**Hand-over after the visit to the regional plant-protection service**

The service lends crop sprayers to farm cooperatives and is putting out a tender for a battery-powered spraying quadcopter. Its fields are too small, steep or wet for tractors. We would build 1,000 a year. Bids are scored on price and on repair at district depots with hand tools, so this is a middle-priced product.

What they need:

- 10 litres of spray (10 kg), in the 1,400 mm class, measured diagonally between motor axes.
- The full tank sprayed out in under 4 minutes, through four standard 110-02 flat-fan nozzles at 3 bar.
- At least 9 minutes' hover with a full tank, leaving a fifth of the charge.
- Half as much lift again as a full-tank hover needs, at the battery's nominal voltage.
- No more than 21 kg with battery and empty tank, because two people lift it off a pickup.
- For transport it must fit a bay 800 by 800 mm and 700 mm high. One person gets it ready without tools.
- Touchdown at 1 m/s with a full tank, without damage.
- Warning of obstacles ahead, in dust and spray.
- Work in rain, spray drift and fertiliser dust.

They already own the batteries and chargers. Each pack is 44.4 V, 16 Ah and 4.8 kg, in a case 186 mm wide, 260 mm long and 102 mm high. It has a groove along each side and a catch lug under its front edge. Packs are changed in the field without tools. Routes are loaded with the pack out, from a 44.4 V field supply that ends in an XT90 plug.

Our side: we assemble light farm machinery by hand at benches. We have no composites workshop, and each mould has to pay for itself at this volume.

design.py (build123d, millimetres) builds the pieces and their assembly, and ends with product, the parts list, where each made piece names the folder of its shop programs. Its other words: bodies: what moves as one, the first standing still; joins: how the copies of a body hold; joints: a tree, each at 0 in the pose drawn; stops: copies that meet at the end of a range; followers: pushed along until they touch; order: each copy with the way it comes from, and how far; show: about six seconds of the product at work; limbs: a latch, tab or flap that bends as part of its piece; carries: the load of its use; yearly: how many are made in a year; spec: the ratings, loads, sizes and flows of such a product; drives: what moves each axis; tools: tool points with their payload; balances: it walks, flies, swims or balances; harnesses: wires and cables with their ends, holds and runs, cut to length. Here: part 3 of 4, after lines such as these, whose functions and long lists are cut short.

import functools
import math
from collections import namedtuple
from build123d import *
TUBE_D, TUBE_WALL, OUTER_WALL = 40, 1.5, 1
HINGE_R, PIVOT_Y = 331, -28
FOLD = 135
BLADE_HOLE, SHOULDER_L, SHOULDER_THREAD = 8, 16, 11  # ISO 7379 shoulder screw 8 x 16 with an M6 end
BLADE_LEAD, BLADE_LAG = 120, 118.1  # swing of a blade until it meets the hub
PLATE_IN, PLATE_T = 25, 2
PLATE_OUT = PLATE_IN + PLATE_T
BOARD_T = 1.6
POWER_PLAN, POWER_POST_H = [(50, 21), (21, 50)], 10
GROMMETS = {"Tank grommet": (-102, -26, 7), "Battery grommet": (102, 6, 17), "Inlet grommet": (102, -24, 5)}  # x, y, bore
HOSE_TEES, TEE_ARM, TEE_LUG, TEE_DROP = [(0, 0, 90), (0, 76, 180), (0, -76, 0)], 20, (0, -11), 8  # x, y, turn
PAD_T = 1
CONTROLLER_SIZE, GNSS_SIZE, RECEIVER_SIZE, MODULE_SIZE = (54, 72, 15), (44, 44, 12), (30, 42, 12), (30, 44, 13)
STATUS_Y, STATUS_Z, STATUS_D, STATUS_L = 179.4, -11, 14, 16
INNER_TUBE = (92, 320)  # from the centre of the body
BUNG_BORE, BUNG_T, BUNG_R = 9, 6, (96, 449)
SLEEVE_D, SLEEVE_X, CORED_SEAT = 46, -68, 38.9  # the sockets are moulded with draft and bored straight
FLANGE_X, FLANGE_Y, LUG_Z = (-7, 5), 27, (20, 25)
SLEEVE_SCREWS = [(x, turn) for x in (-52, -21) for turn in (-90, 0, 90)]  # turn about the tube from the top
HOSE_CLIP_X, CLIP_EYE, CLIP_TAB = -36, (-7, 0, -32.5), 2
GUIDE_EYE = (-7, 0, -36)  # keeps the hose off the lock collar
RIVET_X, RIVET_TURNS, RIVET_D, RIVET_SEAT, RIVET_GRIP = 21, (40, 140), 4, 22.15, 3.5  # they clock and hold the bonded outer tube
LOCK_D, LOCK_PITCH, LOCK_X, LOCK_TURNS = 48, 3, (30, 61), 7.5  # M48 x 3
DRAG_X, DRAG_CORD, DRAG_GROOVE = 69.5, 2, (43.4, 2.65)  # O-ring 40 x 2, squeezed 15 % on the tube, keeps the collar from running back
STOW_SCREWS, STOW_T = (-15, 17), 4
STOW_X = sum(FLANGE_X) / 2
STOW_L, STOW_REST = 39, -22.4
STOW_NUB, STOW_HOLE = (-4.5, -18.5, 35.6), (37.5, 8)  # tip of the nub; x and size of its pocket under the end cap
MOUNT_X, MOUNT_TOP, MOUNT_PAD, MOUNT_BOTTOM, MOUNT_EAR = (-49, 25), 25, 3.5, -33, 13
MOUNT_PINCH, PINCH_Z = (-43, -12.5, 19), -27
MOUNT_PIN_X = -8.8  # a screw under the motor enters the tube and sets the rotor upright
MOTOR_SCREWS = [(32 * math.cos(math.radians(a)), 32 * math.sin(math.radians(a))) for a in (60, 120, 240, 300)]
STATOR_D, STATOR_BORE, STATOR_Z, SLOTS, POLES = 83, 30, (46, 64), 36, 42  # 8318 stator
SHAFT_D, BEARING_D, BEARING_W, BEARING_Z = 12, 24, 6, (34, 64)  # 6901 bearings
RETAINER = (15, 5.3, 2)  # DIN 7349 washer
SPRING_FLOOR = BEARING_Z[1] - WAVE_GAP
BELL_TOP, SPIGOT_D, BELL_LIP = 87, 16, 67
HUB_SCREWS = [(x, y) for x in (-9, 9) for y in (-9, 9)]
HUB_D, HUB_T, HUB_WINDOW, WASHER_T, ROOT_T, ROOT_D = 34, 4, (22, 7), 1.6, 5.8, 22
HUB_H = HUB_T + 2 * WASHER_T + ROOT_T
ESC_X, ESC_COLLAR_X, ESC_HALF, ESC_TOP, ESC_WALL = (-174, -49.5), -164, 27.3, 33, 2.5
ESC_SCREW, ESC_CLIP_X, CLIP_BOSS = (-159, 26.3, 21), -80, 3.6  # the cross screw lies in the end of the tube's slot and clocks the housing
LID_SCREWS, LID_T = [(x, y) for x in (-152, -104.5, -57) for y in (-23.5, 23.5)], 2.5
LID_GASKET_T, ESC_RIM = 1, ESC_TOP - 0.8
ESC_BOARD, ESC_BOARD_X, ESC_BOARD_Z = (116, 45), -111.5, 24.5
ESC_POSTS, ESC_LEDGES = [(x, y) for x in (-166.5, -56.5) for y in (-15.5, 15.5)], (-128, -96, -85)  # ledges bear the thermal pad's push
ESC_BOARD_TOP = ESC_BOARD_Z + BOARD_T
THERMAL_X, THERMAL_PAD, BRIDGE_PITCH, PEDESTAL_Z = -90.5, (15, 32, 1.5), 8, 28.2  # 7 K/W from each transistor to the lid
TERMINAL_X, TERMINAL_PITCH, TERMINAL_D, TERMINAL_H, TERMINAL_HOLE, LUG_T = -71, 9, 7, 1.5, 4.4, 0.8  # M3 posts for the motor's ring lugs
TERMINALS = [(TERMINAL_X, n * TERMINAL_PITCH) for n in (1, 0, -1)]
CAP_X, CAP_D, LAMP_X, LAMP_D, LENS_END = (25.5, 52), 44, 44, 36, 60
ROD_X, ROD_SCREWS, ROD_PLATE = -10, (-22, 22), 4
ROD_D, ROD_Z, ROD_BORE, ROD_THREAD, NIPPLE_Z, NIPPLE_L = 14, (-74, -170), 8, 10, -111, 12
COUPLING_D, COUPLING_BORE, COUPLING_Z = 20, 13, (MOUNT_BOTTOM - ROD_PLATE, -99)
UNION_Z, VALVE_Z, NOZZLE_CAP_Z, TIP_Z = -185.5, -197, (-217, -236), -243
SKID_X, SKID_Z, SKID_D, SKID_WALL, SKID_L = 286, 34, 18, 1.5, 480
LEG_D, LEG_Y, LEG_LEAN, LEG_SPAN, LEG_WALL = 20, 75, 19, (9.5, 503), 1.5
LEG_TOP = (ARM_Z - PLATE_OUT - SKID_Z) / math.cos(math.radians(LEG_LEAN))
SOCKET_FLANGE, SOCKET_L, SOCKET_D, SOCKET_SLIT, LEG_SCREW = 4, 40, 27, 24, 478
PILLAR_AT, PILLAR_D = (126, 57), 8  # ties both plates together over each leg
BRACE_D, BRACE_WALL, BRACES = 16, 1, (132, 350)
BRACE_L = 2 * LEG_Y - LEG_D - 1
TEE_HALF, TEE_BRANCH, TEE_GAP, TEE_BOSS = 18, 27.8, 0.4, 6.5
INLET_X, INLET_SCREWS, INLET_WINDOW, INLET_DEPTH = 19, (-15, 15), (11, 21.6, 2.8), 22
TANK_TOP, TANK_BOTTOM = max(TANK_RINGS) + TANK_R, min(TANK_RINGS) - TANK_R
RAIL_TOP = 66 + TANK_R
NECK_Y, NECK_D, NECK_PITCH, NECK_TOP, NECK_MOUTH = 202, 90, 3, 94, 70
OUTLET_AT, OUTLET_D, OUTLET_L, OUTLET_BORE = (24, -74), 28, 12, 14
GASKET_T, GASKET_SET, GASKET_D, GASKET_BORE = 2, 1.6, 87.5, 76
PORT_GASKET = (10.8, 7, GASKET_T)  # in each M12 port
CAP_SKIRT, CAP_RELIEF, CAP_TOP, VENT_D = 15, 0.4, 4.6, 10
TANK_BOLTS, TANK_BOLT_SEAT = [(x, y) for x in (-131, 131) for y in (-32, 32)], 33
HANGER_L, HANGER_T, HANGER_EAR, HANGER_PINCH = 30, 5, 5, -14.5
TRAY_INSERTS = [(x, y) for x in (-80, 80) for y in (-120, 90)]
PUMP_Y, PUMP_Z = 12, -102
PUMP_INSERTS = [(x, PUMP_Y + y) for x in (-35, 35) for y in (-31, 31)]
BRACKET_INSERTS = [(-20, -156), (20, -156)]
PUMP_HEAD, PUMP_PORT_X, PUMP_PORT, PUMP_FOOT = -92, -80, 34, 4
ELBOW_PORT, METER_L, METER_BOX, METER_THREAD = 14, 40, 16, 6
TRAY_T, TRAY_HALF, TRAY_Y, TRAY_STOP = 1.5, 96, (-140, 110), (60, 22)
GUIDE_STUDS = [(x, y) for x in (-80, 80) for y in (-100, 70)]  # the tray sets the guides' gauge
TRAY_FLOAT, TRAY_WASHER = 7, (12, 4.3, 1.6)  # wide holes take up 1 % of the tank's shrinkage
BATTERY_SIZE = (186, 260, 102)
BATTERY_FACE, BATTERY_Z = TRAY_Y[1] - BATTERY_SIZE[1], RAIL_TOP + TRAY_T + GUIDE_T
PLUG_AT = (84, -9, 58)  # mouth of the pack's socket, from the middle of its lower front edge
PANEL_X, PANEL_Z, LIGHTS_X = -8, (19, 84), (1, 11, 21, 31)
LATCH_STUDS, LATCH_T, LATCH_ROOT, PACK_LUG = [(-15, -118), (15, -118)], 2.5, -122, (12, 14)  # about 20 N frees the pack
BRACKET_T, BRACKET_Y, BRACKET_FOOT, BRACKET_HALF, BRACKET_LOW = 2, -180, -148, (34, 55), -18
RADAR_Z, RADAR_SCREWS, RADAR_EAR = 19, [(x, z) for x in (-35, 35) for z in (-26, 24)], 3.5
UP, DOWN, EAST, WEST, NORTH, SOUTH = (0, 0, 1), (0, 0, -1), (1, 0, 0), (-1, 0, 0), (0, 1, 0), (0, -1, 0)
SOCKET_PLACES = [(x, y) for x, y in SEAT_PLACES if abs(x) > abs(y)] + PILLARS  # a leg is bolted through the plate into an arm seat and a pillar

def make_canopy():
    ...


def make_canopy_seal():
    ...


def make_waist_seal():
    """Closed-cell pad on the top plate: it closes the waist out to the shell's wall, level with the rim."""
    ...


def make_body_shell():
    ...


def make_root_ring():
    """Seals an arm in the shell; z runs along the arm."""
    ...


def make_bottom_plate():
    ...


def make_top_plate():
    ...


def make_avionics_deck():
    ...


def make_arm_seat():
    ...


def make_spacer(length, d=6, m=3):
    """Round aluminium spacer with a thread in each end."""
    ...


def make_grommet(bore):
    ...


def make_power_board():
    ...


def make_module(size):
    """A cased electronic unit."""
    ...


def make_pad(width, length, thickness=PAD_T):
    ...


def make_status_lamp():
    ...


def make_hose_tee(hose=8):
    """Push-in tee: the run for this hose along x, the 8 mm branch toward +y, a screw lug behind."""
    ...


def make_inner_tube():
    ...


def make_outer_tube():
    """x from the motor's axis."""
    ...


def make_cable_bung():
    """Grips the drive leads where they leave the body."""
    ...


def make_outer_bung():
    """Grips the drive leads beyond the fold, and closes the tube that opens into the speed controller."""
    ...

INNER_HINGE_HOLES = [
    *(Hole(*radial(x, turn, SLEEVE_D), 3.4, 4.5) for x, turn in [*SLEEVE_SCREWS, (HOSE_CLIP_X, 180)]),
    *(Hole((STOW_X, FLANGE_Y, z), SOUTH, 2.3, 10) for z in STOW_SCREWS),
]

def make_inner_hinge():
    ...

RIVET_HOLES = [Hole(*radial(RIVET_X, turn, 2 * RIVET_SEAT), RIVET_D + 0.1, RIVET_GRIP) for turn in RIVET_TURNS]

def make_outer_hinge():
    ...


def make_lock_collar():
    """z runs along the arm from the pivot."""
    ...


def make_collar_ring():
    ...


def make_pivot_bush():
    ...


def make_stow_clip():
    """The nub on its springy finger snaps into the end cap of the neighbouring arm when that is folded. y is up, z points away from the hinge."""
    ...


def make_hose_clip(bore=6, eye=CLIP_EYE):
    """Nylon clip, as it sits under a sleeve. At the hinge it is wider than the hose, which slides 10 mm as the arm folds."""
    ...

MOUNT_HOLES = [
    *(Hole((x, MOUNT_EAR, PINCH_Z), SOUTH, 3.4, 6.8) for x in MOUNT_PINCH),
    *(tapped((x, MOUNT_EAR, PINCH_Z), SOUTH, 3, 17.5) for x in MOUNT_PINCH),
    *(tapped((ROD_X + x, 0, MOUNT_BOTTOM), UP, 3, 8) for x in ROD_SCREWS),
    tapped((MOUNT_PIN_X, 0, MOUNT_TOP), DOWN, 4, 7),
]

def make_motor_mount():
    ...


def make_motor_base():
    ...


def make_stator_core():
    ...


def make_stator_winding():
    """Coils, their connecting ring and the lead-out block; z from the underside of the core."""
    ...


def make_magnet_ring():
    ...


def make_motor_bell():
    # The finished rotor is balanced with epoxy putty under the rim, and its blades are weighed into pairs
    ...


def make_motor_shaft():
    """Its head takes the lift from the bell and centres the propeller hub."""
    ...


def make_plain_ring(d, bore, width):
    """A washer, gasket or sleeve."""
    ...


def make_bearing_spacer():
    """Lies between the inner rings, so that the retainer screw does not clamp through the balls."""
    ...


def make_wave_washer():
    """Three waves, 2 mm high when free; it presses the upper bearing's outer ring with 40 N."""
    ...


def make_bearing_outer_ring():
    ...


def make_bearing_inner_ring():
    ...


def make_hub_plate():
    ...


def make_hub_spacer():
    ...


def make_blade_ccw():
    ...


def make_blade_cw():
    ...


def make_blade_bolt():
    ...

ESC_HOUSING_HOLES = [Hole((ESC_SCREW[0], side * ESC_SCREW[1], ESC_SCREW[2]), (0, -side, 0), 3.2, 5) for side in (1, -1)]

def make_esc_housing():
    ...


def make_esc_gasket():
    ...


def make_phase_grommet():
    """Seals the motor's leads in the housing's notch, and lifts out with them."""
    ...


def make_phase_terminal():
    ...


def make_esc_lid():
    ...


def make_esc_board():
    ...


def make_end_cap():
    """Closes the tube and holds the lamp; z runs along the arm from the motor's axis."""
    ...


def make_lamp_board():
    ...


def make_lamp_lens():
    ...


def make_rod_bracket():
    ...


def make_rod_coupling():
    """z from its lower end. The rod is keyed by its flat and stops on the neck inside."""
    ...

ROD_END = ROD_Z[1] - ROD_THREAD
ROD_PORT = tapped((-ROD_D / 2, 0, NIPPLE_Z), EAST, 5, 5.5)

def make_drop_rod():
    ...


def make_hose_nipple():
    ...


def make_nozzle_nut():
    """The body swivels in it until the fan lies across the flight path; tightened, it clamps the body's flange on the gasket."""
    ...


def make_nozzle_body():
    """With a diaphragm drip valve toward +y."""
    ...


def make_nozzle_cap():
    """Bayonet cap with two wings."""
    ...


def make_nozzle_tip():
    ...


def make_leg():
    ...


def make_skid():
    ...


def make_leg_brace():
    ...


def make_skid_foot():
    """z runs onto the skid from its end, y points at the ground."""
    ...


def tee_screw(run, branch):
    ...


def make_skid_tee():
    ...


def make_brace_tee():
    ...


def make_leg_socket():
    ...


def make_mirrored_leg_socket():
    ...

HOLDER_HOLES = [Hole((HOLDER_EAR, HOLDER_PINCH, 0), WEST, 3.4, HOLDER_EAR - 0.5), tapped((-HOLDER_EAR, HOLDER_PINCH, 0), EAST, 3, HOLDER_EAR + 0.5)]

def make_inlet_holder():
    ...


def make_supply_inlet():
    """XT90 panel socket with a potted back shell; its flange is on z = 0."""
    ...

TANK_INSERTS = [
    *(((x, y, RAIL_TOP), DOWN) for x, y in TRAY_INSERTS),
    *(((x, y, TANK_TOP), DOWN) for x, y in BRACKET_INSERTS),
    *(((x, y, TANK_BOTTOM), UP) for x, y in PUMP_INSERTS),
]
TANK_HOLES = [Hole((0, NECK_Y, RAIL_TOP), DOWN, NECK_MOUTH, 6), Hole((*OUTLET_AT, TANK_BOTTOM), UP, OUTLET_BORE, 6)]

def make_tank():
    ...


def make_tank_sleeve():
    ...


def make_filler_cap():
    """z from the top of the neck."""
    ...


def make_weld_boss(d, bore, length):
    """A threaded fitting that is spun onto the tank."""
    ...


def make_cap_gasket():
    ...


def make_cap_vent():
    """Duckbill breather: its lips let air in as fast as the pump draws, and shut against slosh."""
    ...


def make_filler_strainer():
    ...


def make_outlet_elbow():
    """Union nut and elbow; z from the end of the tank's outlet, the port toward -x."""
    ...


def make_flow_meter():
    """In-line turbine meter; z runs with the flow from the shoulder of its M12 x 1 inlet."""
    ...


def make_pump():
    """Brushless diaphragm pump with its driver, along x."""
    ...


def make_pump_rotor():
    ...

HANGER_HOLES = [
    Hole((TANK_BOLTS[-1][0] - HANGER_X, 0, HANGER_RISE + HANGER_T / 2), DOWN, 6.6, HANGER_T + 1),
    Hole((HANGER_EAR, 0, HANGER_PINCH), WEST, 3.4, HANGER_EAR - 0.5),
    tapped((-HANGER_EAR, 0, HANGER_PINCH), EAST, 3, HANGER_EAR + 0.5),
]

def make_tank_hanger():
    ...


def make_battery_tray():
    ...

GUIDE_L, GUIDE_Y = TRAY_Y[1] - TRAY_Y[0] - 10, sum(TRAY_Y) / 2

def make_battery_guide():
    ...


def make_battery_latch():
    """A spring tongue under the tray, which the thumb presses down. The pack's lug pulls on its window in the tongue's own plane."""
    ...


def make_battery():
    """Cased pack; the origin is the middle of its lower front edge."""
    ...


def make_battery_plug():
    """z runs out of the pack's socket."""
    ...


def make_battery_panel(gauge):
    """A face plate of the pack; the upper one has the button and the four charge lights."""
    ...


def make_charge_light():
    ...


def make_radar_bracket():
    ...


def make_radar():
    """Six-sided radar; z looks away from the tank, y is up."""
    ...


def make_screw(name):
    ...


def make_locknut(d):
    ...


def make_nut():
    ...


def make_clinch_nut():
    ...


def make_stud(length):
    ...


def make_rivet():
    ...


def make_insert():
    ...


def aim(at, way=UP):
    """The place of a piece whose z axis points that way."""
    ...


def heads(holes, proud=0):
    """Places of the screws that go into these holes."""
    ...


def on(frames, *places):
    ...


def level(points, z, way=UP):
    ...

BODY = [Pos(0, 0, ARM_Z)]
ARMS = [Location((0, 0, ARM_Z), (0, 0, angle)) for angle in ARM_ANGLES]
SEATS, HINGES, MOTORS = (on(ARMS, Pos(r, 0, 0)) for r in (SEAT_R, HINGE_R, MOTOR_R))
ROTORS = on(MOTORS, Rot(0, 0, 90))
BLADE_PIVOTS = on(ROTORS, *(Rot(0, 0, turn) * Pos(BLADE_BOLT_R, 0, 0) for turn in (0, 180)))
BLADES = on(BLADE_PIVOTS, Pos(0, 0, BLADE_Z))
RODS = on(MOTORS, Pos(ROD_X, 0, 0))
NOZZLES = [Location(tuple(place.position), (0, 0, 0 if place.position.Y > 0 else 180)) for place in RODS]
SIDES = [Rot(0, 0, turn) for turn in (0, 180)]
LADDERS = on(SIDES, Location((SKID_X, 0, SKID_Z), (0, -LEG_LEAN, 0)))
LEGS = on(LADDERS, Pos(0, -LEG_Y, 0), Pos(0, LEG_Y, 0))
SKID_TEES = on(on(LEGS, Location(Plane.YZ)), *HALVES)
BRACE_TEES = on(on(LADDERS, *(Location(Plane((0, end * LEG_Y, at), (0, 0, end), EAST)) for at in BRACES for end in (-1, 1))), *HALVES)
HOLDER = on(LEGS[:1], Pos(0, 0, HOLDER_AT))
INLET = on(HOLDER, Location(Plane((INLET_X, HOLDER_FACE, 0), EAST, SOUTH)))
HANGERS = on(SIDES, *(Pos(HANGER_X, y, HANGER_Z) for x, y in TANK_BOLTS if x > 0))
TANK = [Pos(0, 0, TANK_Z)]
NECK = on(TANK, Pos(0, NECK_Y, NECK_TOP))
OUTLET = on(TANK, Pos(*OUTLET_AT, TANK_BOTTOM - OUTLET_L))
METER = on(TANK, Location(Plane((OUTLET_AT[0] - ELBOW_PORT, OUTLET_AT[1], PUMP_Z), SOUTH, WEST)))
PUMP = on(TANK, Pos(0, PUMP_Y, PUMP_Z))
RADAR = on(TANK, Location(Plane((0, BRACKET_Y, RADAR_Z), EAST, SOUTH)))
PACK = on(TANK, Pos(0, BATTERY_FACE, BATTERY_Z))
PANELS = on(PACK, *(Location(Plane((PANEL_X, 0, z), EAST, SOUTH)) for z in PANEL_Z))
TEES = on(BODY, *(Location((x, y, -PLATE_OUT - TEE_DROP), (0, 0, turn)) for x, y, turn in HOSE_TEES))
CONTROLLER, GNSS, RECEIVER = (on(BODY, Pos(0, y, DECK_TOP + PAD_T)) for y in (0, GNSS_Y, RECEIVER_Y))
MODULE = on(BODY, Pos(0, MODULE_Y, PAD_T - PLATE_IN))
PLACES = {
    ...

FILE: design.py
    "Adhesive pad": on(CONTROLLER + GNSS + RECEIVER + MODULE, Pos(0, 0, -PAD_T)),
    "Status lamp": on(BODY, aim((0, STATUS_Y, STATUS_Z), NORTH)),
    "Hose tee": TEES[:1],
    "Reducing tee": TEES[1:],
    "Hose tee screw": on(TEES, aim((*TEE_LUG, TEE_DROP - 5), DOWN)),
    "Inner tube": on(ARMS, Pos(INNER_TUBE[0], 0, 0)),
    "Cable bung": on(ARMS, aim((BUNG_R[0], 0), EAST)),
    "Outer bung": on(ARMS, aim((BUNG_R[1], 0), EAST)),
    "Inner hinge": HINGES,
    "Sleeve screw": on(HINGES, *heads(INNER_HINGE_HOLES[: len(SLEEVE_SCREWS)])),
    "Pivot bush": on(HINGES, *(aim((0, PIVOT_Y, side * LUG_Z[1]), (0, 0, side)) for side in (1, -1))),
    "Pivot bolt": on(HINGES, aim((0, PIVOT_Y, -LUG_Z[1] - 1), DOWN)),
    "Pivot nut": on(HINGES, Pos(0, PIVOT_Y, LUG_Z[1] + 1)),
    "Stow clip": on(HINGES, Location(Plane((STOW_X, FLANGE_Y, 0), WEST, NORTH))),
    "Stow clip screw": on(HINGES, *heads(INNER_HINGE_HOLES[-2:], STOW_T)),
    "Hose guide": on(HINGES, Pos(HOSE_CLIP_X, 0, 0)),
    "Hose clip": on(MOTORS, Pos(ESC_CLIP_X, 0, -CLIP_BOSS)),
    "Inner clip screw": on(HINGES, aim((HOSE_CLIP_X, 0, -SLEEVE_D / 2 - CLIP_TAB), DOWN)),
    "Outer clip screw": on(MOTORS, aim((ESC_CLIP_X, 0, -SLEEVE_D / 2 - CLIP_BOSS - CLIP_TAB), DOWN)),
    "Outer hinge": HINGES,
    "Lock collar": on(HINGES, aim((0, 0), EAST)),
    "Collar ring": on(HINGES, aim((DRAG_X, 0), EAST)),
    "Tube rivet": on(HINGES, *heads(RIVET_HOLES)),
    "Outer tube": MOTORS,
    "Motor mount": MOTORS,
    "Mount pinch screw": on(MOTORS, *heads(MOUNT_HOLES[: len(MOUNT_PINCH)])),
    "Mount locating screw": on(MOTORS, Pos(MOUNT_PIN_X, 0, MOUNT_TOP)),
    "Motor base": MOTORS,
    "Motor screw": on(MOTORS, *level(MOTOR_SCREWS, MOUNT_TOP - MOUNT_PAD, DOWN)),
    "Stator core": on(MOTORS, Pos(0, 0, STATOR_Z[0])),
    "Stator winding": on(MOTORS, Pos(0, 0, STATOR_Z[0])),
    "Bearing outer ring": on(MOTORS, *(Pos(0, 0, z) for z in BEARING_Z)),
    "Bearing inner ring": on(MOTORS, *(Pos(0, 0, z) for z in BEARING_Z)),
    "Bearing spacer": on(MOTORS, Pos(0, 0, BEARING_Z[0] + BEARING_W)),
    "Wave washer": on(MOTORS, Pos(0, 0, SPRING_FLOOR)),
    "Magnet ring": ROTORS,
    "Motor bell": ROTORS,
    "Motor shaft": ROTORS,
    "Shaft retainer": on(ROTORS, aim((0, 0, BEARING_Z[0]), DOWN)),
    "Retainer screw": on(ROTORS, aim((0, 0, BEARING_Z[0] - RETAINER[2]), DOWN)),
    "Hub plate": on(ROTORS, Pos(0, 0, BELL_TOP), Pos(0, 0, BELL_TOP + HUB_H)),
    "Hub spacer": on(ROTORS, Pos(0, 0, BELL_TOP + HUB_T)),
    "Hub screw": on(ROTORS, *level(HUB_SCREWS, BELL_TOP + HUB_H + HUB_T)),
    "Blade CCW": BLADES[0:2] + BLADES[4:6],
    "Blade CW": BLADES[2:4] + BLADES[6:8],
    "Blade washer": on(BLADES, Pos(0, 0, -ROOT_T / 2 - WASHER_T), Pos(0, 0, ROOT_T / 2)),
    "Blade bolt": on(BLADE_PIVOTS, Pos(0, 0, BELL_TOP + HUB_H + HUB_T)),
    "Blade nut washer": on(BLADE_PIVOTS, aim((0, 0, BELL_TOP), DOWN)),
    "Blade nut": on(BLADE_PIVOTS, aim((0, 0, BELL_TOP - WASHER_T), DOWN)),
    "ESC housing": MOTORS,
    "ESC housing screw": on(MOTORS, *heads(ESC_HOUSING_HOLES[:1])),
    "ESC housing nut": on(MOTORS, *heads(ESC_HOUSING_HOLES[1:])),
    "ESC gasket": on(MOTORS, Pos(0, 0, ESC_RIM)),
    "ESC lid": MOTORS,
    "ESC lid screw": on(MOTORS, *level(LID_SCREWS, ESC_TOP + LID_T)),
    "ESC board": on(MOTORS, Pos(ESC_BOARD_X, 0, ESC_BOARD_Z)),
    "ESC board screw": on(MOTORS, *level(ESC_POSTS, ESC_BOARD_TOP)),
    "Phase terminal": on(MOTORS, *level(TERMINALS, ESC_BOARD_TOP)),
    "Terminal screw": on(MOTORS, *level(TERMINALS, ESC_BOARD_TOP + TERMINAL_H + LUG_T)),
    "Phase grommet": MOTORS,
    "Thermal pad": on(MOTORS, Pos(THERMAL_X, 0, PEDESTAL_Z - THERMAL_PAD[2])),
    "End cap": on(MOTORS, Location(Plane.YZ)),
    "Lamp board": on(MOTORS, Location(Plane.YZ.offset(LAMP_X))),
    "Lamp lens": on(MOTORS, Location(Plane.YZ)),
    "Rod bracket": RODS,
    "Rod bracket screw": on(RODS, *level([(x, 0) for x in ROD_SCREWS], COUPLING_Z[0], DOWN)),
    "Rod coupling": on(RODS, Pos(0, 0, COUPLING_Z[1])),
    "Drop rod": RODS,
    "Hose nipple": on(RODS, *heads([ROD_PORT])),
    "Rod gasket": on(RODS, Pos(0, 0, ROD_END - GASKET_SET)),
    "Nozzle nut": NOZZLES,
    "Nozzle body": NOZZLES,
    "Nozzle gasket": on(NOZZLES, Pos(0, 0, NOZZLE_CAP_Z[1] + 4)),
    "Nozzle tip": NOZZLES,
    "Nozzle cap": NOZZLES,
    "Leg socket": on(LEGS[1::2], Pos(0, 0, LEG_TOP)),
    "Mirrored leg socket": on(LEGS[::2], Pos(0, 0, LEG_TOP)),
    "Socket screw": on(BODY, *level(SOCKET_PLACES, -PLATE_OUT - SOCKET_FLANGE, DOWN)),
    "Leg": LEGS,
    "Leg screw": on(LEGS, aim((SOCKET_D / 2, 0, LEG_SCREW), EAST)),
    "Leg nut": on(LEGS, aim((-SOCKET_D / 2, 0, LEG_SCREW), WEST)),
    "Leg brace": on(LADDERS, *(Location(Plane((0, -BRACE_L / 2, at), EAST, NORTH)) for at in BRACES)),
    "Brace tee": BRACE_TEES,
    "Brace tee screw": on(BRACE_TEES, Pos(*tee_screw(LEG_D, BRACE_D), TEE_BOSS)),
    "Skid": on(LADDERS, Location(Plane((0, -SKID_L / 2, 0), EAST, NORTH))),
    "Skid tee": SKID_TEES,
    "Skid tee screw": on(SKID_TEES, Pos(*tee_screw(SKID_D, LEG_D), TEE_BOSS)),
    "Skid foot": on(SIDES, *(Location(Plane((SKID_X, end * SKID_L / 2, SKID_Z), (-end, 0, 0), (0, -end, 0))) for end in (-1, 1))),
    "Inlet holder": HOLDER,
    "Holder pinch screw": on(HOLDER, *heads(HOLDER_HOLES[:1])),
    "Supply inlet": INLET,
    "Inlet screw": on(INLET, *level([(0, y) for y in INLET_SCREWS], 3)),
    "Tank hanger": HANGERS,
    "Hanger pinch screw": on(HANGERS, *heads(HANGER_HOLES[1:2])),
    "Tank": TANK,
    "Tank bolt": on(TANK, *level(TANK_BOLTS, TANK_BOLT_SEAT - WASHER_T, DOWN)),
    "Tank washer": on(TANK, *level(TANK_BOLTS, TANK_BOLT_SEAT, DOWN)),
    "Tank sleeve": on(TANK, *level(TANK_BOLTS, TANK_BOLT_SEAT)),
    "Tank nut": on(TANK, *level(TANK_BOLTS, TANK_TOP + HANGER_T)),
    "Tank insert": on(TANK, *(aim(at, tuple(-Vector(way))) for at, way in TANK_INSERTS)),
    "Filler neck": on(TANK, *heads(TANK_HOLES[:1])),
    "Outlet boss": on(TANK, *heads(TANK_HOLES[1:])),
    "Filler strainer": NECK,
    "Cap gasket": on(NECK, Pos(0, 0, GASKET_SET - GASKET_T)),
    "Filler cap": NECK,
    "Cap vent": on(NECK, Pos(0, 0, CAP_TOP)),
    "Outlet gasket": on(OUTLET, Pos(0, 0, -GASKET_SET)),
    "Outlet elbow": OUTLET,
    "Meter gasket": on(METER, Pos(0, 0, -METER_THREAD - GASKET_SET)),
    "Flow meter": METER,
    "Pump": PUMP,
    "Pump rotor": PUMP,
    "Pump screw": on(TANK, *level(PUMP_INSERTS, TANK_BOTTOM - PUMP_FOOT, DOWN)),
    "Battery tray": on(TANK, Pos(0, 0, RAIL_TOP)),
    "Battery guide": on(on(TANK, Pos(0, GUIDE_Y, RAIL_TOP + TRAY_T)), *SIDES),
    "Guide stud": on(TANK, *level(GUIDE_STUDS, RAIL_TOP)),
    "Guide nut": on(TANK, *level(GUIDE_STUDS, BATTERY_Z)),
    "Tray washer": on(TANK, *level(TRAY_INSERTS, RAIL_TOP + TRAY_T)),
    "Tray screw": on(TANK, *level(TRAY_INSERTS, RAIL_TOP + TRAY_T + TRAY_WASHER[2])),
    "Battery latch": on(TANK, Pos(0, 0, RAIL_TOP - LATCH_T)),
    "Latch stud": on(TANK, *level(LATCH_STUDS, RAIL_TOP + TRAY_T, DOWN)),
    "Latch nut": on(TANK, *level(LATCH_STUDS, RAIL_TOP - LATCH_T, DOWN)),
    "Battery": PACK,
    "Battery port panel": PANELS[:1],
    "Battery gauge panel": PANELS[1:],
    "Charge light": on(PANELS[1:], *(Pos(x, 0, 0) for x in LIGHTS_X)),
    "Battery plug": on(PACK, Location(Plane(PLUG_AT, NORTH, EAST))),
    "Radar bracket": TANK,
    "Bracket screw": on(TANK, *level(BRACKET_INSERTS, TANK_TOP + BRACKET_T)),
    "Radar nut": on(RADAR, *level(RADAR_SCREWS, -BRACKET_T, DOWN)),
    "Radar": RADAR,
    "Radar screw": on(RADAR, *level(RADAR_SCREWS, RADAR_EAR)),
}

SCREWS = {
    "Canopy screw": "ISO4762 M3x12",
    "Shell screw": "ISO7380 M3x12",
    "Spacer screw": "ISO7380 M3x10",
    "Deck screw": "ISO7380 M3x12",
    "Seat lower screw": "ISO7380 M4x8",
    "Seat upper screw": "ISO7380 M4x8",
    "Seat pinch screw": "ISO4762 M4x16",
    "Arm locating screw": "ISO7380 M4x8",
    "Pillar screw": "ISO7380 M4x8",
    "Board lower screw": "ISO7380 M3x6",
    "Board upper screw": "ISO7380 M3x6",
    "Hose tee screw": "ISO4762 M3x10",
    "Sleeve screw": "ISO7380 M3x8",
    "Pivot bolt": "ISO7380 M5x60",  # the hose sweeps under its head as the arm folds
    "Stow clip screw": "TAPPING 2.9x13",
    "Inner clip screw": "ISO7380 M3x10",
    "Outer clip screw": "TAPPING 2.9x6.5",
    "Mount pinch screw": "ISO4762 M3x16",
    "Mount locating screw": "ISO7380 M4x8",
    "Motor screw": "ISO4762 M4x12",
    "Retainer screw": "ISO4762 M5x10",
    "Hub screw": "ISO4762 M3x25",
    "ESC housing screw": "ISO4762 M3x55",
    "ESC lid screw": "TAPPING 2.2x9.5",
    "ESC board screw": "TAPPING 2.2x6.5",
    "Terminal screw": "ISO7380 M3x5",
    "Rod bracket screw": "ISO4762 M3x10",
    "Socket screw": "ISO4762 M4x12",
    "Leg screw": "ISO4762 M4x35",
    "Brace tee screw": "TAPPING 2.9x13",
    "Skid tee screw": "TAPPING 2.9x13",
    "Holder pinch screw": "ISO4762 M3x10",
    "Hanger pinch screw": "ISO4762 M3x10",
    "Inlet screw": "ISO7380 M3x6",
    "Tank bolt": "ISO4762 M6x45",
    "Pump screw": "ISO4762 M4x12",
    "Tray screw": "ISO7380 M4x10",
    "Bracket screw": "ISO7380 M4x8",
    "Radar screw": "ISO4762 M3x8",
}


def copies(name, piece=None):
    piece = make_screw(SCREWS[name]) if piece is None else piece
    return [place * piece for place in PLACES[name]]


if __name__ == "__main__":
    assembly = Compound(children=[
        *copies("Canopy", make_canopy()),  # Canopy
        *copies("Canopy screw"),  # Canopy screw
        *copies("Canopy seal", make_canopy_seal()),  # Canopy seal
        *copies("Waist seal", make_waist_seal()),  # Waist seal
        *copies("Body shell", make_body_shell()),  # Body shell
        *copies("Shell screw"),  # Shell screw
        *copies("Root ring", make_root_ring()),  # Root ring
        *copies("Bottom plate", make_bottom_plate()),  # Bottom plate
        *copies("Plate nut", make_clinch_nut()),  # Plate nut
        *copies("Top plate", make_top_plate()),  # Top plate
        *copies("Plate spacer", make_spacer(2 * PLATE_IN)),  # Plate spacer
        *copies("Spacer screw"),  # Spacer screw
        *copies("Leg pillar", make_spacer(2 * PLATE_IN, PILLAR_D, 4)),  # Leg pillar
        *copies("Pillar screw"),  # Pillar screw
        *copies("Avionics deck", make_avionics_deck()),  # Avionics deck
        *copies("Deck screw"),  # Deck screw
        *copies("Arm seat", make_arm_seat()),  # Arm seat
        *copies("Seat lower screw"),  # Seat lower screw
        *copies("Seat upper screw"),  # Seat upper screw
        *copies("Seat pinch screw"),  # Seat pinch screw
        *copies("Arm locating screw"),  # Arm locating screw
        *copies("Power board", make_power_board()),  # Power board
        *copies("Board spacer", make_spacer(POWER_POST_H)),  # Board spacer
        *copies("Board lower screw"),  # Board lower screw
        *copies("Board upper screw"),  # Board upper screw
        *copies("Tank grommet", make_grommet(GROMMETS["Tank grommet"][2])),  # Tank grommet
        *copies("Battery grommet", make_grommet(GROMMETS["Battery grommet"][2])),  # Battery grommet
        *copies("Inlet grommet", make_grommet(GROMMETS["Inlet grommet"][2])),  # Inlet grommet
        *copies("Flight controller", make_module(CONTROLLER_SIZE)),  # Flight controller
        *copies("Satellite receiver", make_module(GNSS_SIZE)),  # Satellite receiver
        *copies("Radio receiver", make_module(RECEIVER_SIZE)),  # Radio receiver
        *copies("Power module", make_module(MODULE_SIZE)),  # Power module
        *copies("Adhesive pad", make_pad(28, 40)),  # Adhesive pad
        *copies("Status lamp", make_status_lamp()),  # Status lamp
        *copies("Hose tee", make_hose_tee()),  # Hose tee
        *copies("Reducing tee", make_hose_tee(6)),  # Reducing tee
        *copies("Hose tee screw"),  # Hose tee screw
        *copies("Inner tube", make_inner_tube()),  # Inner tube
        *copies("Cable bung", make_cable_bung()),  # Cable bung
        *copies("Outer bung", make_outer_bung()),  # Outer bung
        *copies("Inner hinge", make_inner_hinge()),  # Inner hinge
        *copies("Sleeve screw"),  # Sleeve screw
        *copies("Pivot bush", make_pivot_bush()),  # Pivot bush
        *copies("Pivot bolt"),  # Pivot bolt
        *copies("Pivot nut", make_locknut(5)),  # Pivot nut
        *copies("Stow clip", make_stow_clip()),  # Stow clip
        *copies("Stow clip screw"),  # Stow clip screw
        *copies("Hose guide", make_hose_clip(10, GUIDE_EYE)),  # Hose guide
        *copies("Hose clip", make_hose_clip()),  # Hose clip
        *copies("Inner clip screw"),  # Inner clip screw
        *copies("Outer clip screw"),  # Outer clip screw
        *copies("Outer hinge", make_outer_hinge()),  # Outer hinge
        *copies("Lock collar", make_lock_collar()),  # Lock collar
        *copies("Collar ring", make_collar_ring()),  # Collar ring
        *copies("Outer tube", make_outer_tube()),  # Outer tube
        *copies("Tube rivet", make_rivet()),  # Tube rivet
        *copies("Motor mount", make_motor_mount()),  # Motor mount
        *copies("Mount pinch screw"),  # Mount pinch screw
        *copies("Mount locating screw"),  # Mount locating screw
        *copies("Motor base", make_motor_base()),  # Motor base
        *copies("Motor screw"),  # Motor screw
        *copies("Stator core", make_stator_core()),  # Stator core
        *copies("Stator winding", make_stator_winding()),  # Stator winding
        *copies("Bearing outer ring", make_bearing_outer_ring()),  # Bearing outer ring
        *copies("Bearing inner ring", make_bearing_inner_ring()),  # Bearing inner ring
        *copies("Bearing spacer", make_bearing_spacer()),  # Bearing spacer
        *copies("Wave washer", make_wave_washer()),  # Wave washer
        *copies("Magnet ring", make_magnet_ring()),  # Magnet ring
        *copies("Motor bell", make_motor_bell()),  # Motor bell
        *copies("Motor shaft", make_motor_shaft()),  # Motor shaft
        *copies("Shaft retainer", make_plain_ring(*RETAINER)),  # Shaft retainer
        *copies("Retainer screw"),  # Retainer screw
        *copies("Hub plate", make_hub_plate()),  # Hub plate
        *copies("Hub spacer", make_hub_spacer()),  # Hub spacer
        *copies("Hub screw"),  # Hub screw
        *copies("Blade CCW", make_blade_ccw()),  # Blade CCW
        *copies("Blade CW", make_blade_cw()),  # Blade CW
        *copies("Blade washer", make_plain_ring(16, 8.4, WASHER_T)),  # Blade washer
        *copies("Blade bolt", make_blade_bolt()),  # Blade bolt
        *copies("Blade nut washer", make_plain_ring(12, 6.4, WASHER_T)),  # Blade nut washer
        *copies("Blade nut", make_locknut(6)),  # Blade nut
        *copies("ESC housing", make_esc_housing()),  # ESC housing
        *copies("ESC housing screw"),  # ESC housing screw
        *copies("ESC housing nut", make_nut()),  # ESC housing nut
        *copies("ESC gasket", make_esc_gasket()),  # ESC gasket
        *copies("ESC lid", make_esc_lid()),  # ESC lid
        *copies("ESC lid screw"),  # ESC lid screw
        *copies("ESC board", make_esc_board()),  # ESC board
        *copies("ESC board screw"),  # ESC board screw
        *copies("Phase terminal", make_phase_terminal()),  # Phase terminal
        *copies("Terminal screw"),  # Terminal screw
        *copies("Phase grommet", make_phase_grommet()),  # Phase grommet
        *copies("Thermal pad", make_pad(*THERMAL_PAD)),  # Thermal pad
        *copies("End cap", make_end_cap()),  # End cap
        *copies("Lamp board", make_lamp_board()),  # Lamp board
        *copies("Lamp lens", make_lamp_lens()),  # Lamp lens
        *copies("Rod bracket", make_rod_bracket()),  # Rod bracket
        *copies("Rod bracket screw"),  # Rod bracket screw
        *copies("Rod coupling", make_rod_coupling()),  # Rod coupling
        *copies("Drop rod", make_drop_rod()),  # Drop rod
        *copies("Hose nipple", make_hose_nipple()),  # Hose nipple
        *copies("Rod gasket", make_plain_ring(*PORT_GASKET)),  # Rod gasket
        *copies("Nozzle nut", make_nozzle_nut()),  # Nozzle nut
        *copies("Nozzle body", make_nozzle_body()),  # Nozzle body
        *copies("Nozzle gasket", make_plain_ring(17.6, 6, 2.4)),  # Nozzle gasket
        *copies("Nozzle tip", make_nozzle_tip()),  # Nozzle tip
        *copies("Nozzle cap", make_nozzle_cap()),  # Nozzle cap
        *copies("Leg socket", make_leg_socket()),  # Leg socket
        *copies("Mirrored leg socket", make_mirrored_leg_socket()),  # Mirrored leg socket
        *copies("Socket screw"),  # Socket screw
        *copies("Leg", make_leg()),  # Leg
        *copies("Leg screw"),  # Leg screw
        *copies("Leg nut", make_locknut(4)),  # Leg nut
        *copies("Leg brace", make_leg_brace()),  # Leg brace
        *copies("Brace tee", make_brace_tee()),  # Brace tee
        *copies("Brace tee screw"),  # Brace tee screw
        *copies("Skid", make_skid()),  # Skid
        *copies("Skid tee", make_skid_tee()),  # Skid tee
        *copies("Skid tee screw"),  # Skid tee screw
        *copies("Skid foot", make_skid_foot()),  # Skid foot
        *copies("Inlet holder", make_inlet_holder()),  # Inlet holder
        *copies("Holder pinch screw"),  # Holder pinch screw
        *copies("Supply inlet", make_supply_inlet()),  # Supply inlet
        *copies("Inlet screw"),  # Inlet screw
        *copies("Tank hanger", make_tank_hanger()),  # Tank hanger
        *copies("Hanger pinch screw"),  # Hanger pinch screw
        *copies("Tank", make_tank()),  # Tank
        *copies("Tank bolt"),  # Tank bolt
        *copies("Tank washer", make_plain_ring(18, 6.4, WASHER_T)),  # Tank washer
        *copies("Tank sleeve", make_tank_sleeve()),  # Tank sleeve
        *copies("Tank nut", make_locknut(6)),  # Tank nut
        *copies("Tank insert", make_insert()),  # Tank insert
        *copies("Filler neck", make_weld_boss(NECK_D, NECK_MOUTH, NECK_TOP - RAIL_TOP)),  # Filler neck
        *copies("Outlet boss", make_weld_boss(OUTLET_D, OUTLET_BORE, OUTLET_L)),  # Outlet boss
        *copies("Filler strainer", make_filler_strainer()),  # Filler strainer
        *copies("Cap gasket", make_cap_gasket()),  # Cap gasket
        *copies("Filler cap", make_filler_cap()),  # Filler cap
        *copies("Cap vent", make_cap_vent()),  # Cap vent
        *copies("Outlet gasket", make_plain_ring(OUTLET_D - 0.4, OUTLET_BORE, GASKET_T)),  # Outlet gasket
        *copies("Outlet elbow", make_outlet_elbow()),  # Outlet elbow
        *copies("Meter gasket", make_plain_ring(*PORT_GASKET)),  # Meter gasket
        *copies("Flow meter", make_flow_meter()),  # Flow meter
        *copies("Pump", make_pump()),  # Pump
        *copies("Pump rotor", make_pump_rotor()),  # Pump rotor
        *copies("Pump screw"),  # Pump screw
        *copies("Battery tray", make_battery_tray()),  # Battery tray
        *copies("Battery guide", make_battery_guide()),  # Battery guide
        *copies("Guide stud", make_stud(6)),  # Guide stud
        *copies("Guide nut", make_nut()),  # Guide nut
        *copies("Tray washer", make_plain_ring(*TRAY_WASHER)),  # Tray washer
        *copies("Tray screw"),  # Tray screw
        *copies("Battery latch", make_battery_latch()),  # Battery latch
        *copies("Latch stud", make_stud(10)),  # Latch stud
        *copies("Latch nut", make_locknut(3)),  # Latch nut
        *copies("Battery", make_battery()),  # Battery
        *copies("Battery port panel", make_battery_panel(gauge=False)),  # Battery port panel
        *copies("Battery gauge panel", make_battery_panel(gauge=True)),  # Battery gauge panel
        *copies("Charge light", make_charge_light()),  # Charge light
        *copies("Battery plug", make_battery_plug()),  # Battery plug
        *copies("Radar bracket", make_radar_bracket()),  # Radar bracket
        *copies("Bracket screw"),  # Bracket screw
        *copies("Radar nut", make_clinch_nut()),  # Radar nut
        *copies("Radar", make_radar()),  # Radar
        *copies("Radar screw"),  # Radar screw
    ])

# ---------------------------------------------------------------- Pieces

NYLON, ALU, PROFILE, DIE_CAST = "PA6-GF30", "aluminium 6061-T6", "aluminium 6063-T6", "aluminium A380"
LAMINATE, STRONG_PLATE = "phenolic laminate", "aluminium 7075-T6"
BLACK, ANODISED, PAINTED, CARBON, RUBBER = "#202020 plastic", "black anodised", "#1c1c1c paint", "#262626 plastic", "black rubber"
MADE = {
    "Canopy": ("ASA", "#f5403f plastic"),
    "Canopy seal": ("foam", RUBBER),
    "Waist seal": ("foam", RUBBER),
    "Body shell": ("ASA", BLACK),
    "Root ring": ("rubber EPDM", RUBBER),
    "Bottom plate": (STRONG_PLATE, ANODISED),
    "Top plate": (STRONG_PLATE, ANODISED),
    "Avionics deck": (LAMINATE, CARBON),
    "Arm seat": (ALU, ANODISED),
    "Power board": ("FR4", "green plastic"),
    "Inner tube": (ALU, ANODISED),
    "Cable bung": ("rubber EPDM", RUBBER),
    "Outer bung": ("rubber EPDM", RUBBER),
    "Inner hinge": (NYLON, BLACK),
    "Pivot bush": ("brass C360", "brass"),
    "Stow clip": ("acetal (POM)", BLACK),
    "Outer hinge": (NYLON, BLACK),
    "Lock collar": (NYLON, BLACK),
    "Outer tube": (ALU, ANODISED),
    "Motor mount": (ALU, ANODISED),
    "Motor base": (DIE_CAST, PAINTED),
    "Motor bell": (DIE_CAST, PAINTED),
    "Motor shaft": ("stainless steel 420", "stainless steel"),
    "Bearing spacer": (ALU, "aluminium"),
    "Hub plate": (ALU, ANODISED),
    "Hub spacer": (ALU, ANODISED),
    "Blade CCW": (NYLON, "#3c3c3c plastic"),
    "Blade CW": (NYLON, "#3c3c3c plastic"),
    "ESC housing": (NYLON + " V0", BLACK),
    "ESC gasket": ("rubber EPDM", RUBBER),
    "Phase grommet": ("rubber EPDM", RUBBER),
    "ESC lid": (DIE_CAST, PAINTED),
    "ESC board": ("FR4", "green plastic"),
    "End cap": ("PC", BLACK),
    "Lamp board": ("FR4", "white plastic"),
    "Lamp lens": ("PC", "clear"),
    "Rod bracket": (NYLON, BLACK),
    "Rod coupling": ("rubber EPDM", RUBBER),
    "Drop rod": (ALU, ANODISED),
    "Leg socket": (NYLON, BLACK),
    "Mirrored leg socket": (NYLON, BLACK),
    "Leg": (ALU, ANODISED),
    "Leg brace": (ALU, ANODISED),
    "Brace tee": (NYLON, BLACK),
    "Skid": ("aluminium 7075-T6", ANODISED),  # 250 MPa in a touchdown at 1 m/s with a full tank
    "Skid tee": (NYLON, BLACK),
    "Skid foot": ("rubber EPDM", RUBBER),
    "Inlet holder": (PROFILE, ANODISED),
    "Tank hanger": (ALU, "aluminium"),
    "Tank": ("HDPE", "#f4f4f2 plastic"),
    "Tank sleeve": (ALU, "aluminium"),
    "Cap gasket": ("rubber FKM", RUBBER),
    "Filler cap": ("PP", BLACK),
    "Battery tray": ("aluminium 5052-H32", ANODISED),
    "Battery guide": (PROFILE, ANODISED),
    "Battery latch": ("acetal (POM)", BLACK),
    "Radar bracket": ("aluminium 5052-H32", "aluminium"),
}


def bought(name, finish, material, grams, **more):
    return {"bought": name, "finish": finish, "material": material, "grams": grams, **more}


def screw(name, size):
    """Whatever has no locknut and does not cut its own thread comes coated with threadlocker."""
    plain = size.startswith("TAPPING") or name.rpartition(" ")[0] in LOCKED
    return {"bought": size + (" A2" if plain else " A2 with threadlocker"), "finish": "stainless steel" if name in ("Sleeve screw", "Pivot bolt", "Stow clip screw") else "blackened steel"}


def thread(male, d, pitch, start, end):
    return {"male": male, "d": d, "pitch": pitch, "from": list(start), "to": list(end)}


LOCKED = {"Leg": 4, "Latch": 3, "Pivot": 5, "Tank": 6, "Blade": 6}  # sizes of the locknuts
MOTOR = "frameless outrunner motor 8318, 36N42P, 100 rpm/V, 60 V 34 A"
PACK_UNIT = "lithium battery pack 12S 44.4 V 16 Ah in a hard case, with protection, fuse, thermistor and switch"
NOZZLE = "flat-fan spray nozzle 110-02 with swivel nut, drip valve, strainer and bayonet cap"
PUMP_UNIT = "brushless diaphragm pump with motor and driver, 48 V 60 W, 5 L/min"
ELBOW_Z = PUMP_Z - TANK_BOTTOM + OUTLET_L
PIECES = {
    **{name: {"folder": name.lower().replace(" ", "_"), "material": material, "finish": finish} for name, (material, finish) in MADE.items()},
    **{name: screw(name, size) for name, size in SCREWS.items()},
    **{name + " nut": {"bought": f"ISO10511 M{d} stainless", "finish": "blackened steel"} for name, d in LOCKED.items()},
    **{name: bought(f"rubber grommet, {bore} mm bore, for {PLATE_T} mm panel", RUBBER, "rubber", 1) for name, (_, _, bore) in GROMMETS.items()},
    "ESC housing nut": {"bought": "ISO4032 M3 stainless", "finish": "blackened steel"},
    "Plate nut": {"bought": "CLINCH M3"},  # in the hardened grade that this plate needs
    "Radar nut": {"bought": "CLINCH M3"},
    "Latch stud": {"bought": "STUD M3x10"},
    "Guide stud": {"bought": "STUD M3x6"},
    "Guide nut": {"bought": "ISO4032 M3 stainless with threadlocker"},
    "Tube rivet": {"bought": f"RIVET {RIVET_D}x{RIVET_GRIP}", "material": "aluminium 5052-H32", "finish": "aluminium", "set": True},
    "Collar ring": {"bought": f"ORING {TUBE_D}x{DRAG_CORD} EPDM", "finish": RUBBER},
    "Blade washer": {"bought": "NYLON M8", "finish": BLACK},
    "Blade nut washer": {"bought": "ISO7089 M6 stainless", "finish": "blackened steel"},
    "Tank insert": {"bought": "INSERT M4x8"},
    "Bearing inner ring": {"bought": "BEARING 6901"},
    "Bearing outer ring": {"bought": "BEARING 6901"},
    "Blade bolt": bought("stainless shoulder screw ISO 7379, 8 x 16, M6", "blackened steel", "stainless steel 304", 13, threads=[thread(True, 6, 1, (0, 0, -SHOULDER_L), (0, 0, -SHOULDER_L - SHOULDER_THREAD))]),
    "Wave washer": bought("wave spring washer for a 24 mm bearing, 40 N at 1 mm", "stainless steel", "stainless spring steel 301", 0.3, flexible=True),
    "Phase terminal": bought("solder-in screw terminal M3, tinned brass, 50 A", "brass", "brass C360", 0.6, threads=[thread(False, 3, 0.5, (0, 0, TERMINAL_H), (0, 0, -BOARD_T - 1))]),
    "Tray washer": bought("thick washer DIN 7349, 4 mm", "stainless steel", "stainless steel 304", 1.2),
    "Tank washer": bought("large washer ISO 7093, 6 mm", "stainless steel", "stainless steel 304", 3),
    "Shaft retainer": bought("thick washer DIN 7349, 5 mm", "stainless steel", "stainless steel 304", 2.4),
    "Plate spacer": bought("round aluminium spacer, two M3 threads, 50 long", "#b01818 paint", ALU, 3.4, threads=[thread(False, 3, 0.5, (0, 0, a), (0, 0, b)) for a, b in ((0, 10), (50, 40))]),
    "Leg pillar": bought("round aluminium spacer, two M4 threads, 50 long", "#b01818 paint", ALU, 6.1, threads=[thread(False, 4, 0.7, (0, 0, a), (0, 0, b)) for a, b in ((0, 10), (50, 40))]),
    "Board spacer": bought("round aluminium spacer, M3 through, 10 long", "#b01818 paint", ALU, 0.6, threads=[thread(False, 3, 0.5, (0, 0, 0), (0, 0, POWER_POST_H))]),
    "Flight controller": bought("agricultural flight controller with gyroscopes and barometer, 5 V 5 W", "aluminium", ALU, 87),
    "Satellite receiver": bought("GNSS receiver with aerial and compass, CAN, 5 V 0.5 W", BLACK, "ABS", 45),
    "Radio receiver": bought("2.4 GHz control and telemetry receiver, 5 V 1 W", BLACK, "ABS", 20),
    "Power module": bought("power module, 60 V in, 5 V 3 A out, with voltage sensing", "aluminium", ALU, 40),
    "Adhesive pad": bought("double-sided foam pad 28 x 40 x 1", "grey rubber", "foam", 1),
    "Thermal pad": bought("insulating thermal gap pad, 6 W/mK", "#7fa6c9 rubber", "silicone", 2.3),
    "Status lamp": bought("RGB status lamp for a 14 mm hole, 5 V 0.3 W", "clear", "PC", 8),
    "Hose tee": bought("push-in hose tee 8-8-8 mm with screw lug", BLACK, "PBT-GF30", 10),
    "Reducing tee": bought("push-in hose tee 6-8-6 mm with screw lug", BLACK, "PBT-GF30", 10),
    "Hose clip": bought("screw-on nylon clip for 6 mm hose", BLACK, "PA6", 0.6),
    "Hose guide": bought("screw-on nylon guide eye, 10 mm", BLACK, "PA6", 0.9),
    "Hose nipple": bought("hose nipple M5 with thread sealant and union nut, for 6 x 4 hose", "blackened steel", "stainless steel 316", 4, threads=[thread(True, 5, 0.8, (0, 0, 0), (0, 0, -3.5))]),
    "Stator core": bought(MOTOR, "steel", "electrical steel M270-35A", 270),
    "Stator winding": bought(MOTOR, "copper", "copper", 120),
    "Magnet ring": bought(MOTOR, PAINTED, "mild steel S235", 140),
    "Nozzle nut": bought(NOZZLE, BLACK, "acetal (POM)", 4, threads=[thread(False, 12, 1, (0, 0, ROD_Z[1]), (0, 0, ROD_END - 1))]),
    "Nozzle body": bought(NOZZLE, BLACK, "acetal (POM)", 24),
    "Nozzle gasket": bought(NOZZLE, RUBBER, "rubber FKM", 1),
    "Nozzle tip": bought(NOZZLE, "#f2e618 plastic", "acetal (POM)", 1),
    "Nozzle cap": bought(NOZZLE, "#f2e618 plastic", "acetal (POM)", 9),
    "Supply inlet": bought("XT90 panel socket with potted back shell and leads, 500 V 45 A", "#d8b21c plastic", "PA6", 14),
    "Filler neck": bought("spin-weld filler neck, 90 x 3 thread", "white plastic", "HDPE", 40, threads=[thread(True, NECK_D, NECK_PITCH, (0, 0, NECK_TOP - RAIL_TOP), (0, 0, 2))]),
    "Outlet boss": bought("spin-weld outlet boss, 28 x 3 thread", "white plastic", "HDPE", 6, threads=[thread(True, OUTLET_D, 3, (0, 0, OUTLET_L), (0, 0, 2))]),
    "Filler strainer": bought("filler strainer basket 70 mm", "white plastic", "PP", 12),
    "Cap vent": bought("snap-in duckbill breather valve 10 mm, 5 L/min at 5 mbar", RUBBER, "rubber FKM", 2),
    "Outlet gasket": bought("flat gasket 28 x 14 x 2", RUBBER, "rubber FKM", 2),
    **{name: bought("flat gasket for M12 x 1 ports, 2 thick", RUBBER, "rubber FKM", 0.2) for name in ("Rod gasket", "Meter gasket")},
    "Outlet elbow": bought("tank outlet elbow with union nut", BLACK, "PP", 12, threads=[thread(False, OUTLET_D, 3, (0, 0, 9), (0, 0, 0)), thread(False, 12, 1, (-ELBOW_PORT, 0, ELBOW_Z), (7 - ELBOW_PORT, 0, ELBOW_Z))]),
    "Flow meter": bought("turbine flow meter 0.3 to 6 L/min, 5 V", BLACK, "acetal (POM)", 30, threads=[thread(True, 12, 1, (0, 0, 0), (0, 0, -METER_THREAD))]),
    "Pump": bought(PUMP_UNIT, BLACK, NYLON, 290),
    "Pump rotor": bought(PUMP_UNIT, "steel", "steel C45", 100),
    "Battery": bought(PACK_UNIT, "#383838 plastic", "PC-ABS V0", 4780),
    "Battery port panel": bought(PACK_UNIT, "#b32b36 plastic", "PC", 8),
    "Battery gauge panel": bought(PACK_UNIT, "#b32b36 plastic", "PC", 8),
    "Charge light": bought(PACK_UNIT, "#b9d860 plastic", "PC", 0.1),
    "Battery plug": bought("anti-spark plug QS8, 500 V 110 A", BLACK, "PA6", 25),
    "Radar": bought("24 GHz obstacle radar, CAN, 5 V 2 W", "#333333 plastic", "PC", 110),
}

# ---------------------------------------------------------------- Bodies, joins and joints

FOUR = range(4)


def every(*names):
    return [f"{name}-{n + 1}" for name in names for n in range(len(PLACES[name]))]


def share(k, *names, of=4):
    """The copies that belong to arm, leg or side k."""
    return [copy for name in names for copy in every(name)[k * len(PLACES[name]) // of : (k + 1) * len(PLACES[name]) // of]]


def one(k, name):
    return share(k, name)[0]


def blades(k):
    return share(k // 2, "Blade CW" if k % 2 else "Blade CCW", of=2)


def point(frame, *at):
    return [round(v, 3) for v in (frame * Pos(*at)).position]


def way(frame, along):
    return [round(v, 6) for v in (frame * Pos(*along)).position - frame.position]


def place_of(copy):
    name, _, number = copy.rpartition("-")
    return PLACES[name][int(number) - 1]


ON_OUTER_ARM = (
    "Outer hinge", "Outer tube", "Tube rivet", "Outer bung", "Motor mount", "Mount pinch screw", "Mount locating screw",
    "Motor base", "Motor screw", "Stator core", "Stator winding", "Bearing outer ring", "Wave washer", "ESC gasket", "Phase terminal", "Terminal screw", "Phase grommet",
    "ESC housing", "ESC housing screw", "ESC housing nut", "ESC lid", "ESC lid screw", "ESC board", "ESC board screw", "Thermal pad", "Hose clip", "Outer clip screw",
    "End cap", "Lamp board", "Lamp lens", "Rod bracket", "Rod bracket screw", "Rod coupling", "Drop rod", "Hose nipple", "Rod gasket", "Nozzle nut", "Nozzle body", "Nozzle gasket", "Nozzle tip", "Nozzle cap",
)
ON_ROTOR = ("Motor bell", "Magnet ring", "Motor shaft", "Bearing inner ring", "Bearing spacer", "Shaft retainer", "Retainer screw", "Hub plate", "Hub spacer", "Hub screw", "Blade washer", "Blade bolt", "Blade nut washer", "Blade nut")
PACK_PARTS = every("Battery", "Battery port panel", "Battery gauge panel", "Charge light")
UNLOCK, LATCH_PRESS, FINGER_PRESS, UNPLUG = LOCK_TURNS * 360, 6.5, 8, 26

BODIES = {"frame": ["Bottom plate-1"], "battery": PACK_PARTS, "plug": ["Battery plug-1"], "pump rotor": ["Pump rotor-1"], "filler cap": every("Filler cap", "Cap vent", "Cap gasket")}
JOINTS = [
    {"name": "battery slide", "type": "slide", "on": "frame", "moves": "battery", "at": point(PACK[0], 0, 0, 0), "axis": SOUTH, "range": [0, BATTERY_SIZE[1]], "comes_out": True,
     "after": {"latch": LATCH_PRESS, "unplug": UNPLUG}, "holds_by": ["Battery latch-1", "Battery-1"]},
    {"name": "unplug", "type": "slide", "on": "frame", "moves": "plug", "at": point(PACK[0], *PLUG_AT), "axis": EAST, "range": [0, UNPLUG], "comes_out": True,
     "holds_by": "hand"},  # its sprung contacts hold it
    {"name": "pump", "type": "hinge", "on": "frame", "moves": "pump rotor", "at": point(PUMP[0], 0, 0, 0), "axis": EAST},
    {"name": "filler", "type": "screw", "on": "frame", "moves": "filler cap", "at": point(NECK[0], 0, 0, 0), "axis": UP, "pitch": NECK_PITCH, "range": [0, 2160], "comes_out": True},
]
STOPS = [{"joint": "battery slide", "at": 0, "between": ["Battery-1", "Battery tray-1"]}]
LIMBS = [{"name": "latch", "of": "Battery latch-1", "box": [[-30, BATTERY_FACE - 20, -1], [30, LATCH_ROOT, LATCH_T + 1]],
          "at": point(place_of("Battery latch-1"), 0, LATCH_ROOT, LATCH_T / 2), "axis": EAST, "range": [0, LATCH_PRESS]}]
FOLLOWERS = []
DRIVES = [{"joint": "pump", "by": ["Pump-1", "Pump rotor-1"], "rated": 0.15, "peak": 0.4, "speed": 18000}]
JOINS = [
    *([unit, pad, "glue"] for unit, pad in zip(every("Flight controller", "Satellite receiver", "Radio receiver", "Power module"), every("Adhesive pad"))),
    *([pad, "Avionics deck-1", "glue"] for pad in every("Adhesive pad")[:3]),
    ["Adhesive pad-4", "Bottom plate-1", "glue"],
    *([seal, "Top plate-1", "glue"] for seal in every("Canopy seal", "Waist seal")),
    ["Status lamp-1", "Body shell-1", "glue"],
    *([grommet, "Bottom plate-1", "snap"] for grommet in every(*GROMMETS)),
    *([insert, "Tank-1", "press"] for insert in every("Tank insert")),  # knurled and melted in
    *([stud, "Battery tray-1", "press"] for stud in every("Latch stud", "Guide stud")),  # clinched
    *([nut, "Bottom plate-1", "press"] for nut in every("Plate nut")),  # clinched
    *([nut, "Radar bracket-1", "press"] for nut in every("Radar nut")),  # clinched
    *([seal, "Body shell-1", "press"] for seal in every("Root ring")),
    *([boss, "Tank-1", "weld"] for boss in every("Filler neck", "Outlet boss")),  # spin-welded
    ["Cap vent-1", "Filler cap-1", "snap"],
    ["Cap gasket-1", "Filler cap-1", "press"],
    ["Inlet holder-1", "Leg-1", "clamp"],
    *([socket, f"Leg-{n}", "clamp"] for socket, n in zip(every("Leg socket", "Mirrored leg socket"), (2, 4, 1, 3))),
    *([hanger, f"Leg brace-{n // 2 * 2 + 2}", "clamp"] for n, hanger in enumerate(every("Tank hanger"))),
    *([tee, tube, "clamp"] for n, tee in enumerate(every("Skid tee")) for tube in (f"Leg-{n // 2 + 1}", f"Skid-{n // 4 + 1}")),
    *([tee, tube, "clamp"] for n, tee in enumerate(every("Brace tee")) for tube in (f"Leg-{n // 8 * 2 + n // 2 % 2 + 1}", f"Leg brace-{n // 4 + 1}")),
    *([foot, f"Skid-{n // 2 + 1}", "glue"] for n, foot in enumerate(every("Skid foot"))),  # so that a sideways slide does not turn it
]
ARM_JOINS = [
    ("Inner tube", "Arm seat", "clamp"), ("Pivot bush", "Inner hinge", "press"), ("Cable bung", "Inner tube", "press"), ("Outer bung", "Outer tube", "press"),
    ("Outer tube", "Outer hinge", "glue"), ("Motor mount", "Outer tube", "clamp"), ("Stator core", "Motor base", "glue"),
    ("Magnet ring", "Motor bell", "glue"), ("Motor shaft", "Motor bell", "press"), ("Bearing inner ring", "Motor shaft", "press"),
    ("Thermal pad", "ESC lid", "glue"),  # it clings by its own tack
    ("ESC housing", "Outer tube", "glue"),  # silicone sealant, round both ends and under the cross screw's head and nut
    ("Phase terminal", "ESC board", "solder"),
    ("End cap", "Outer tube", "glue"), ("Lamp board", "End cap", "glue"), ("Lamp lens", "End cap", "glue"),  # with silicone, which is peeled to change the lamp
    ("Rod coupling", "Rod bracket", "glue"), ("Drop rod", "Rod coupling", "press"),
]
for k in FOUR:
    arm, collar, rotor, fold, finger = (f"{word} {k + 1}" for word in ("arm", "collar", "rotor", "fold", "finger"))
    clip = one((k - 1) % 4, "Stow clip")
    JOINS += [[copy, one(k, other), how] for name, other, how in ARM_JOINS for copy in share(k, name)]
    JOINS.append([one(k, "Bearing outer ring"), one(k, "Motor base"), "press"])  # the lower one, which takes the lift
    BODIES |= {arm: share(k, *ON_OUTER_ARM), collar: share(k, "Lock collar", "Collar ring"), rotor: share(k, *ON_ROTOR)}
    JOINTS += [
        {"name": fold, "type": "hinge", "on": "frame", "moves": arm, "at": point(HINGES[k], 0, PIVOT_Y, 0), "axis": DOWN, "range": [0, FOLD], "after": {collar: UNLOCK},
         "holds_by": [one(k, "Lock collar"), one(k, "Inner hinge")]},  # when open; folded, the stow clip holds it
        {"name": collar, "type": "screw", "on": arm, "moves": collar, "at": point(HINGES[k], LOCK_X[0], 0, 0), "axis": way(ARMS[k], EAST), "pitch": LOCK_PITCH, "range": [0, UNLOCK],
         "holds_by": [one(k, "Lock collar"), one(k, "Inner hinge")]},  # turned further, it leaves its thread and stays on the tube
        {"name": rotor, "type": "hinge", "on": arm, "moves": rotor, "at": point(MOTORS[k], 0, 0, STATOR_Z[0]), "axis": DOWN if k % 2 else UP},
    ]
    STOPS += [
        {"joint": fold, "at": 0, "between": [one(k, "Outer hinge"), one(k, "Inner hinge")]},
        {"joint": fold, "at": FOLD, "between": [one(k, "Lamp lens"), clip]},
    ]
    LIMBS.append({"name": finger, "of": clip, "box": [[-9, STOW_REST - 5, STOW_T + 2], [9, STOW_NUB[1] + 1, STOW_L + 1]],
                  "at": point(place_of(clip), 0, STOW_REST - 1.6, STOW_T + 2), "axis": way(place_of(clip), EAST), "range": [0, FINGER_PRESS]})
    FOLLOWERS.append({"joint": finger, "between": [clip, one(k, "End cap")], "toward": -1})
    DRIVES.append({"joint": rotor, "by": [one(k, "Stator core"), one(k, "Magnet ring")], "rated": 3.2, "peak": 4.5, "speed": 24000})
    for n, blade in enumerate(blades(k)):
        name = f"blade {k + 1}{'ab'[n]}"
        BODIES[name] = [blade]
        JOINTS.append({"name": name, "type": "hinge", "on": rotor, "moves": name, "at": point(place_of(blade), 0, 0, 0), "axis": DOWN if k % 2 else UP, "range": [-BLADE_LAG, BLADE_LEAD],
                       "holds_by": [share(k, "Blade washer")[2 * n], blade]})
        STOPS += [{"joint": name, "at": end, "between": [blade, one(k, "Hub spacer")]} for end in (-BLADE_LAG, BLADE_LEAD)]

# ---------------------------------------------------------------- Order of assembly


def put(names, along=UP, travel=60):
    """One step, with the way in the product's frame."""
    return {"put": [names] if isinstance(names, str) else names, "from": list(along), "travel": travel}


def fit(names, along=UP, travel=30):
    """Steps for copies that each come along their own axis; those that come the same way go in together."""
    ways = {}
    for copy in names:
        ways.setdefault(tuple(round(v, 5) + 0.0 for v in way(place_of(copy), along)), []).append(copy)
    return [put(group, direction, travel) for direction, group in ways.items()]


def drive(names):
    """Steps for screws."""
    return fit(names, UP, max(float(SCREWS[copy.rpartition("-")[0]].split("x")[1]) for copy in names) + 1)


def group(name, steps, along=UP, travel=60):
    return [{"group": name, "steps": steps}, put("@" + name, along, travel)]


def inner_arm_order(k):
    mine = functools.partial(share, k)
    steps = [
        *fit(mine("Inner tube")), *fit(mine("Inner hinge"), EAST, 70), *drive(mine("Sleeve screw")), *fit(mine("Pivot bush")),
        *fit(mine("Stow clip")), *drive(mine("Stow clip screw")), *fit(mine("Hose guide"), DOWN), *drive(mine("Inner clip screw")), *fit(mine("Cable bung"), DOWN),
    ]
    return [*group(f"inner arm {k + 1}", steps, way(ARMS[k], EAST), 100), *drive(mine("Arm locating screw")), *drive(mine("Seat pinch screw"))]


def motor_order(k):
    mine = functools.partial(share, k)
    lower, upper = zip(mine("Bearing outer ring"), mine("Bearing inner ring"))
    bell = [*fit(mine("Motor bell")), *fit(mine("Motor shaft"), UP, 60), *fit(mine("Magnet ring"), DOWN, 45)]
    return [
        *fit(mine("Motor base")), put(list(lower), DOWN, 25), *fit(mine("Bearing spacer"), UP, 35), *fit(mine("Wave washer")), put(list(upper), UP, 15), put(mine("Stator core", "Stator winding"), UP, 50),
        *group(f"bell {k + 1}", bell, UP, 45), *fit(mine("Shaft retainer")), *drive(mine("Retainer screw")),
    ]
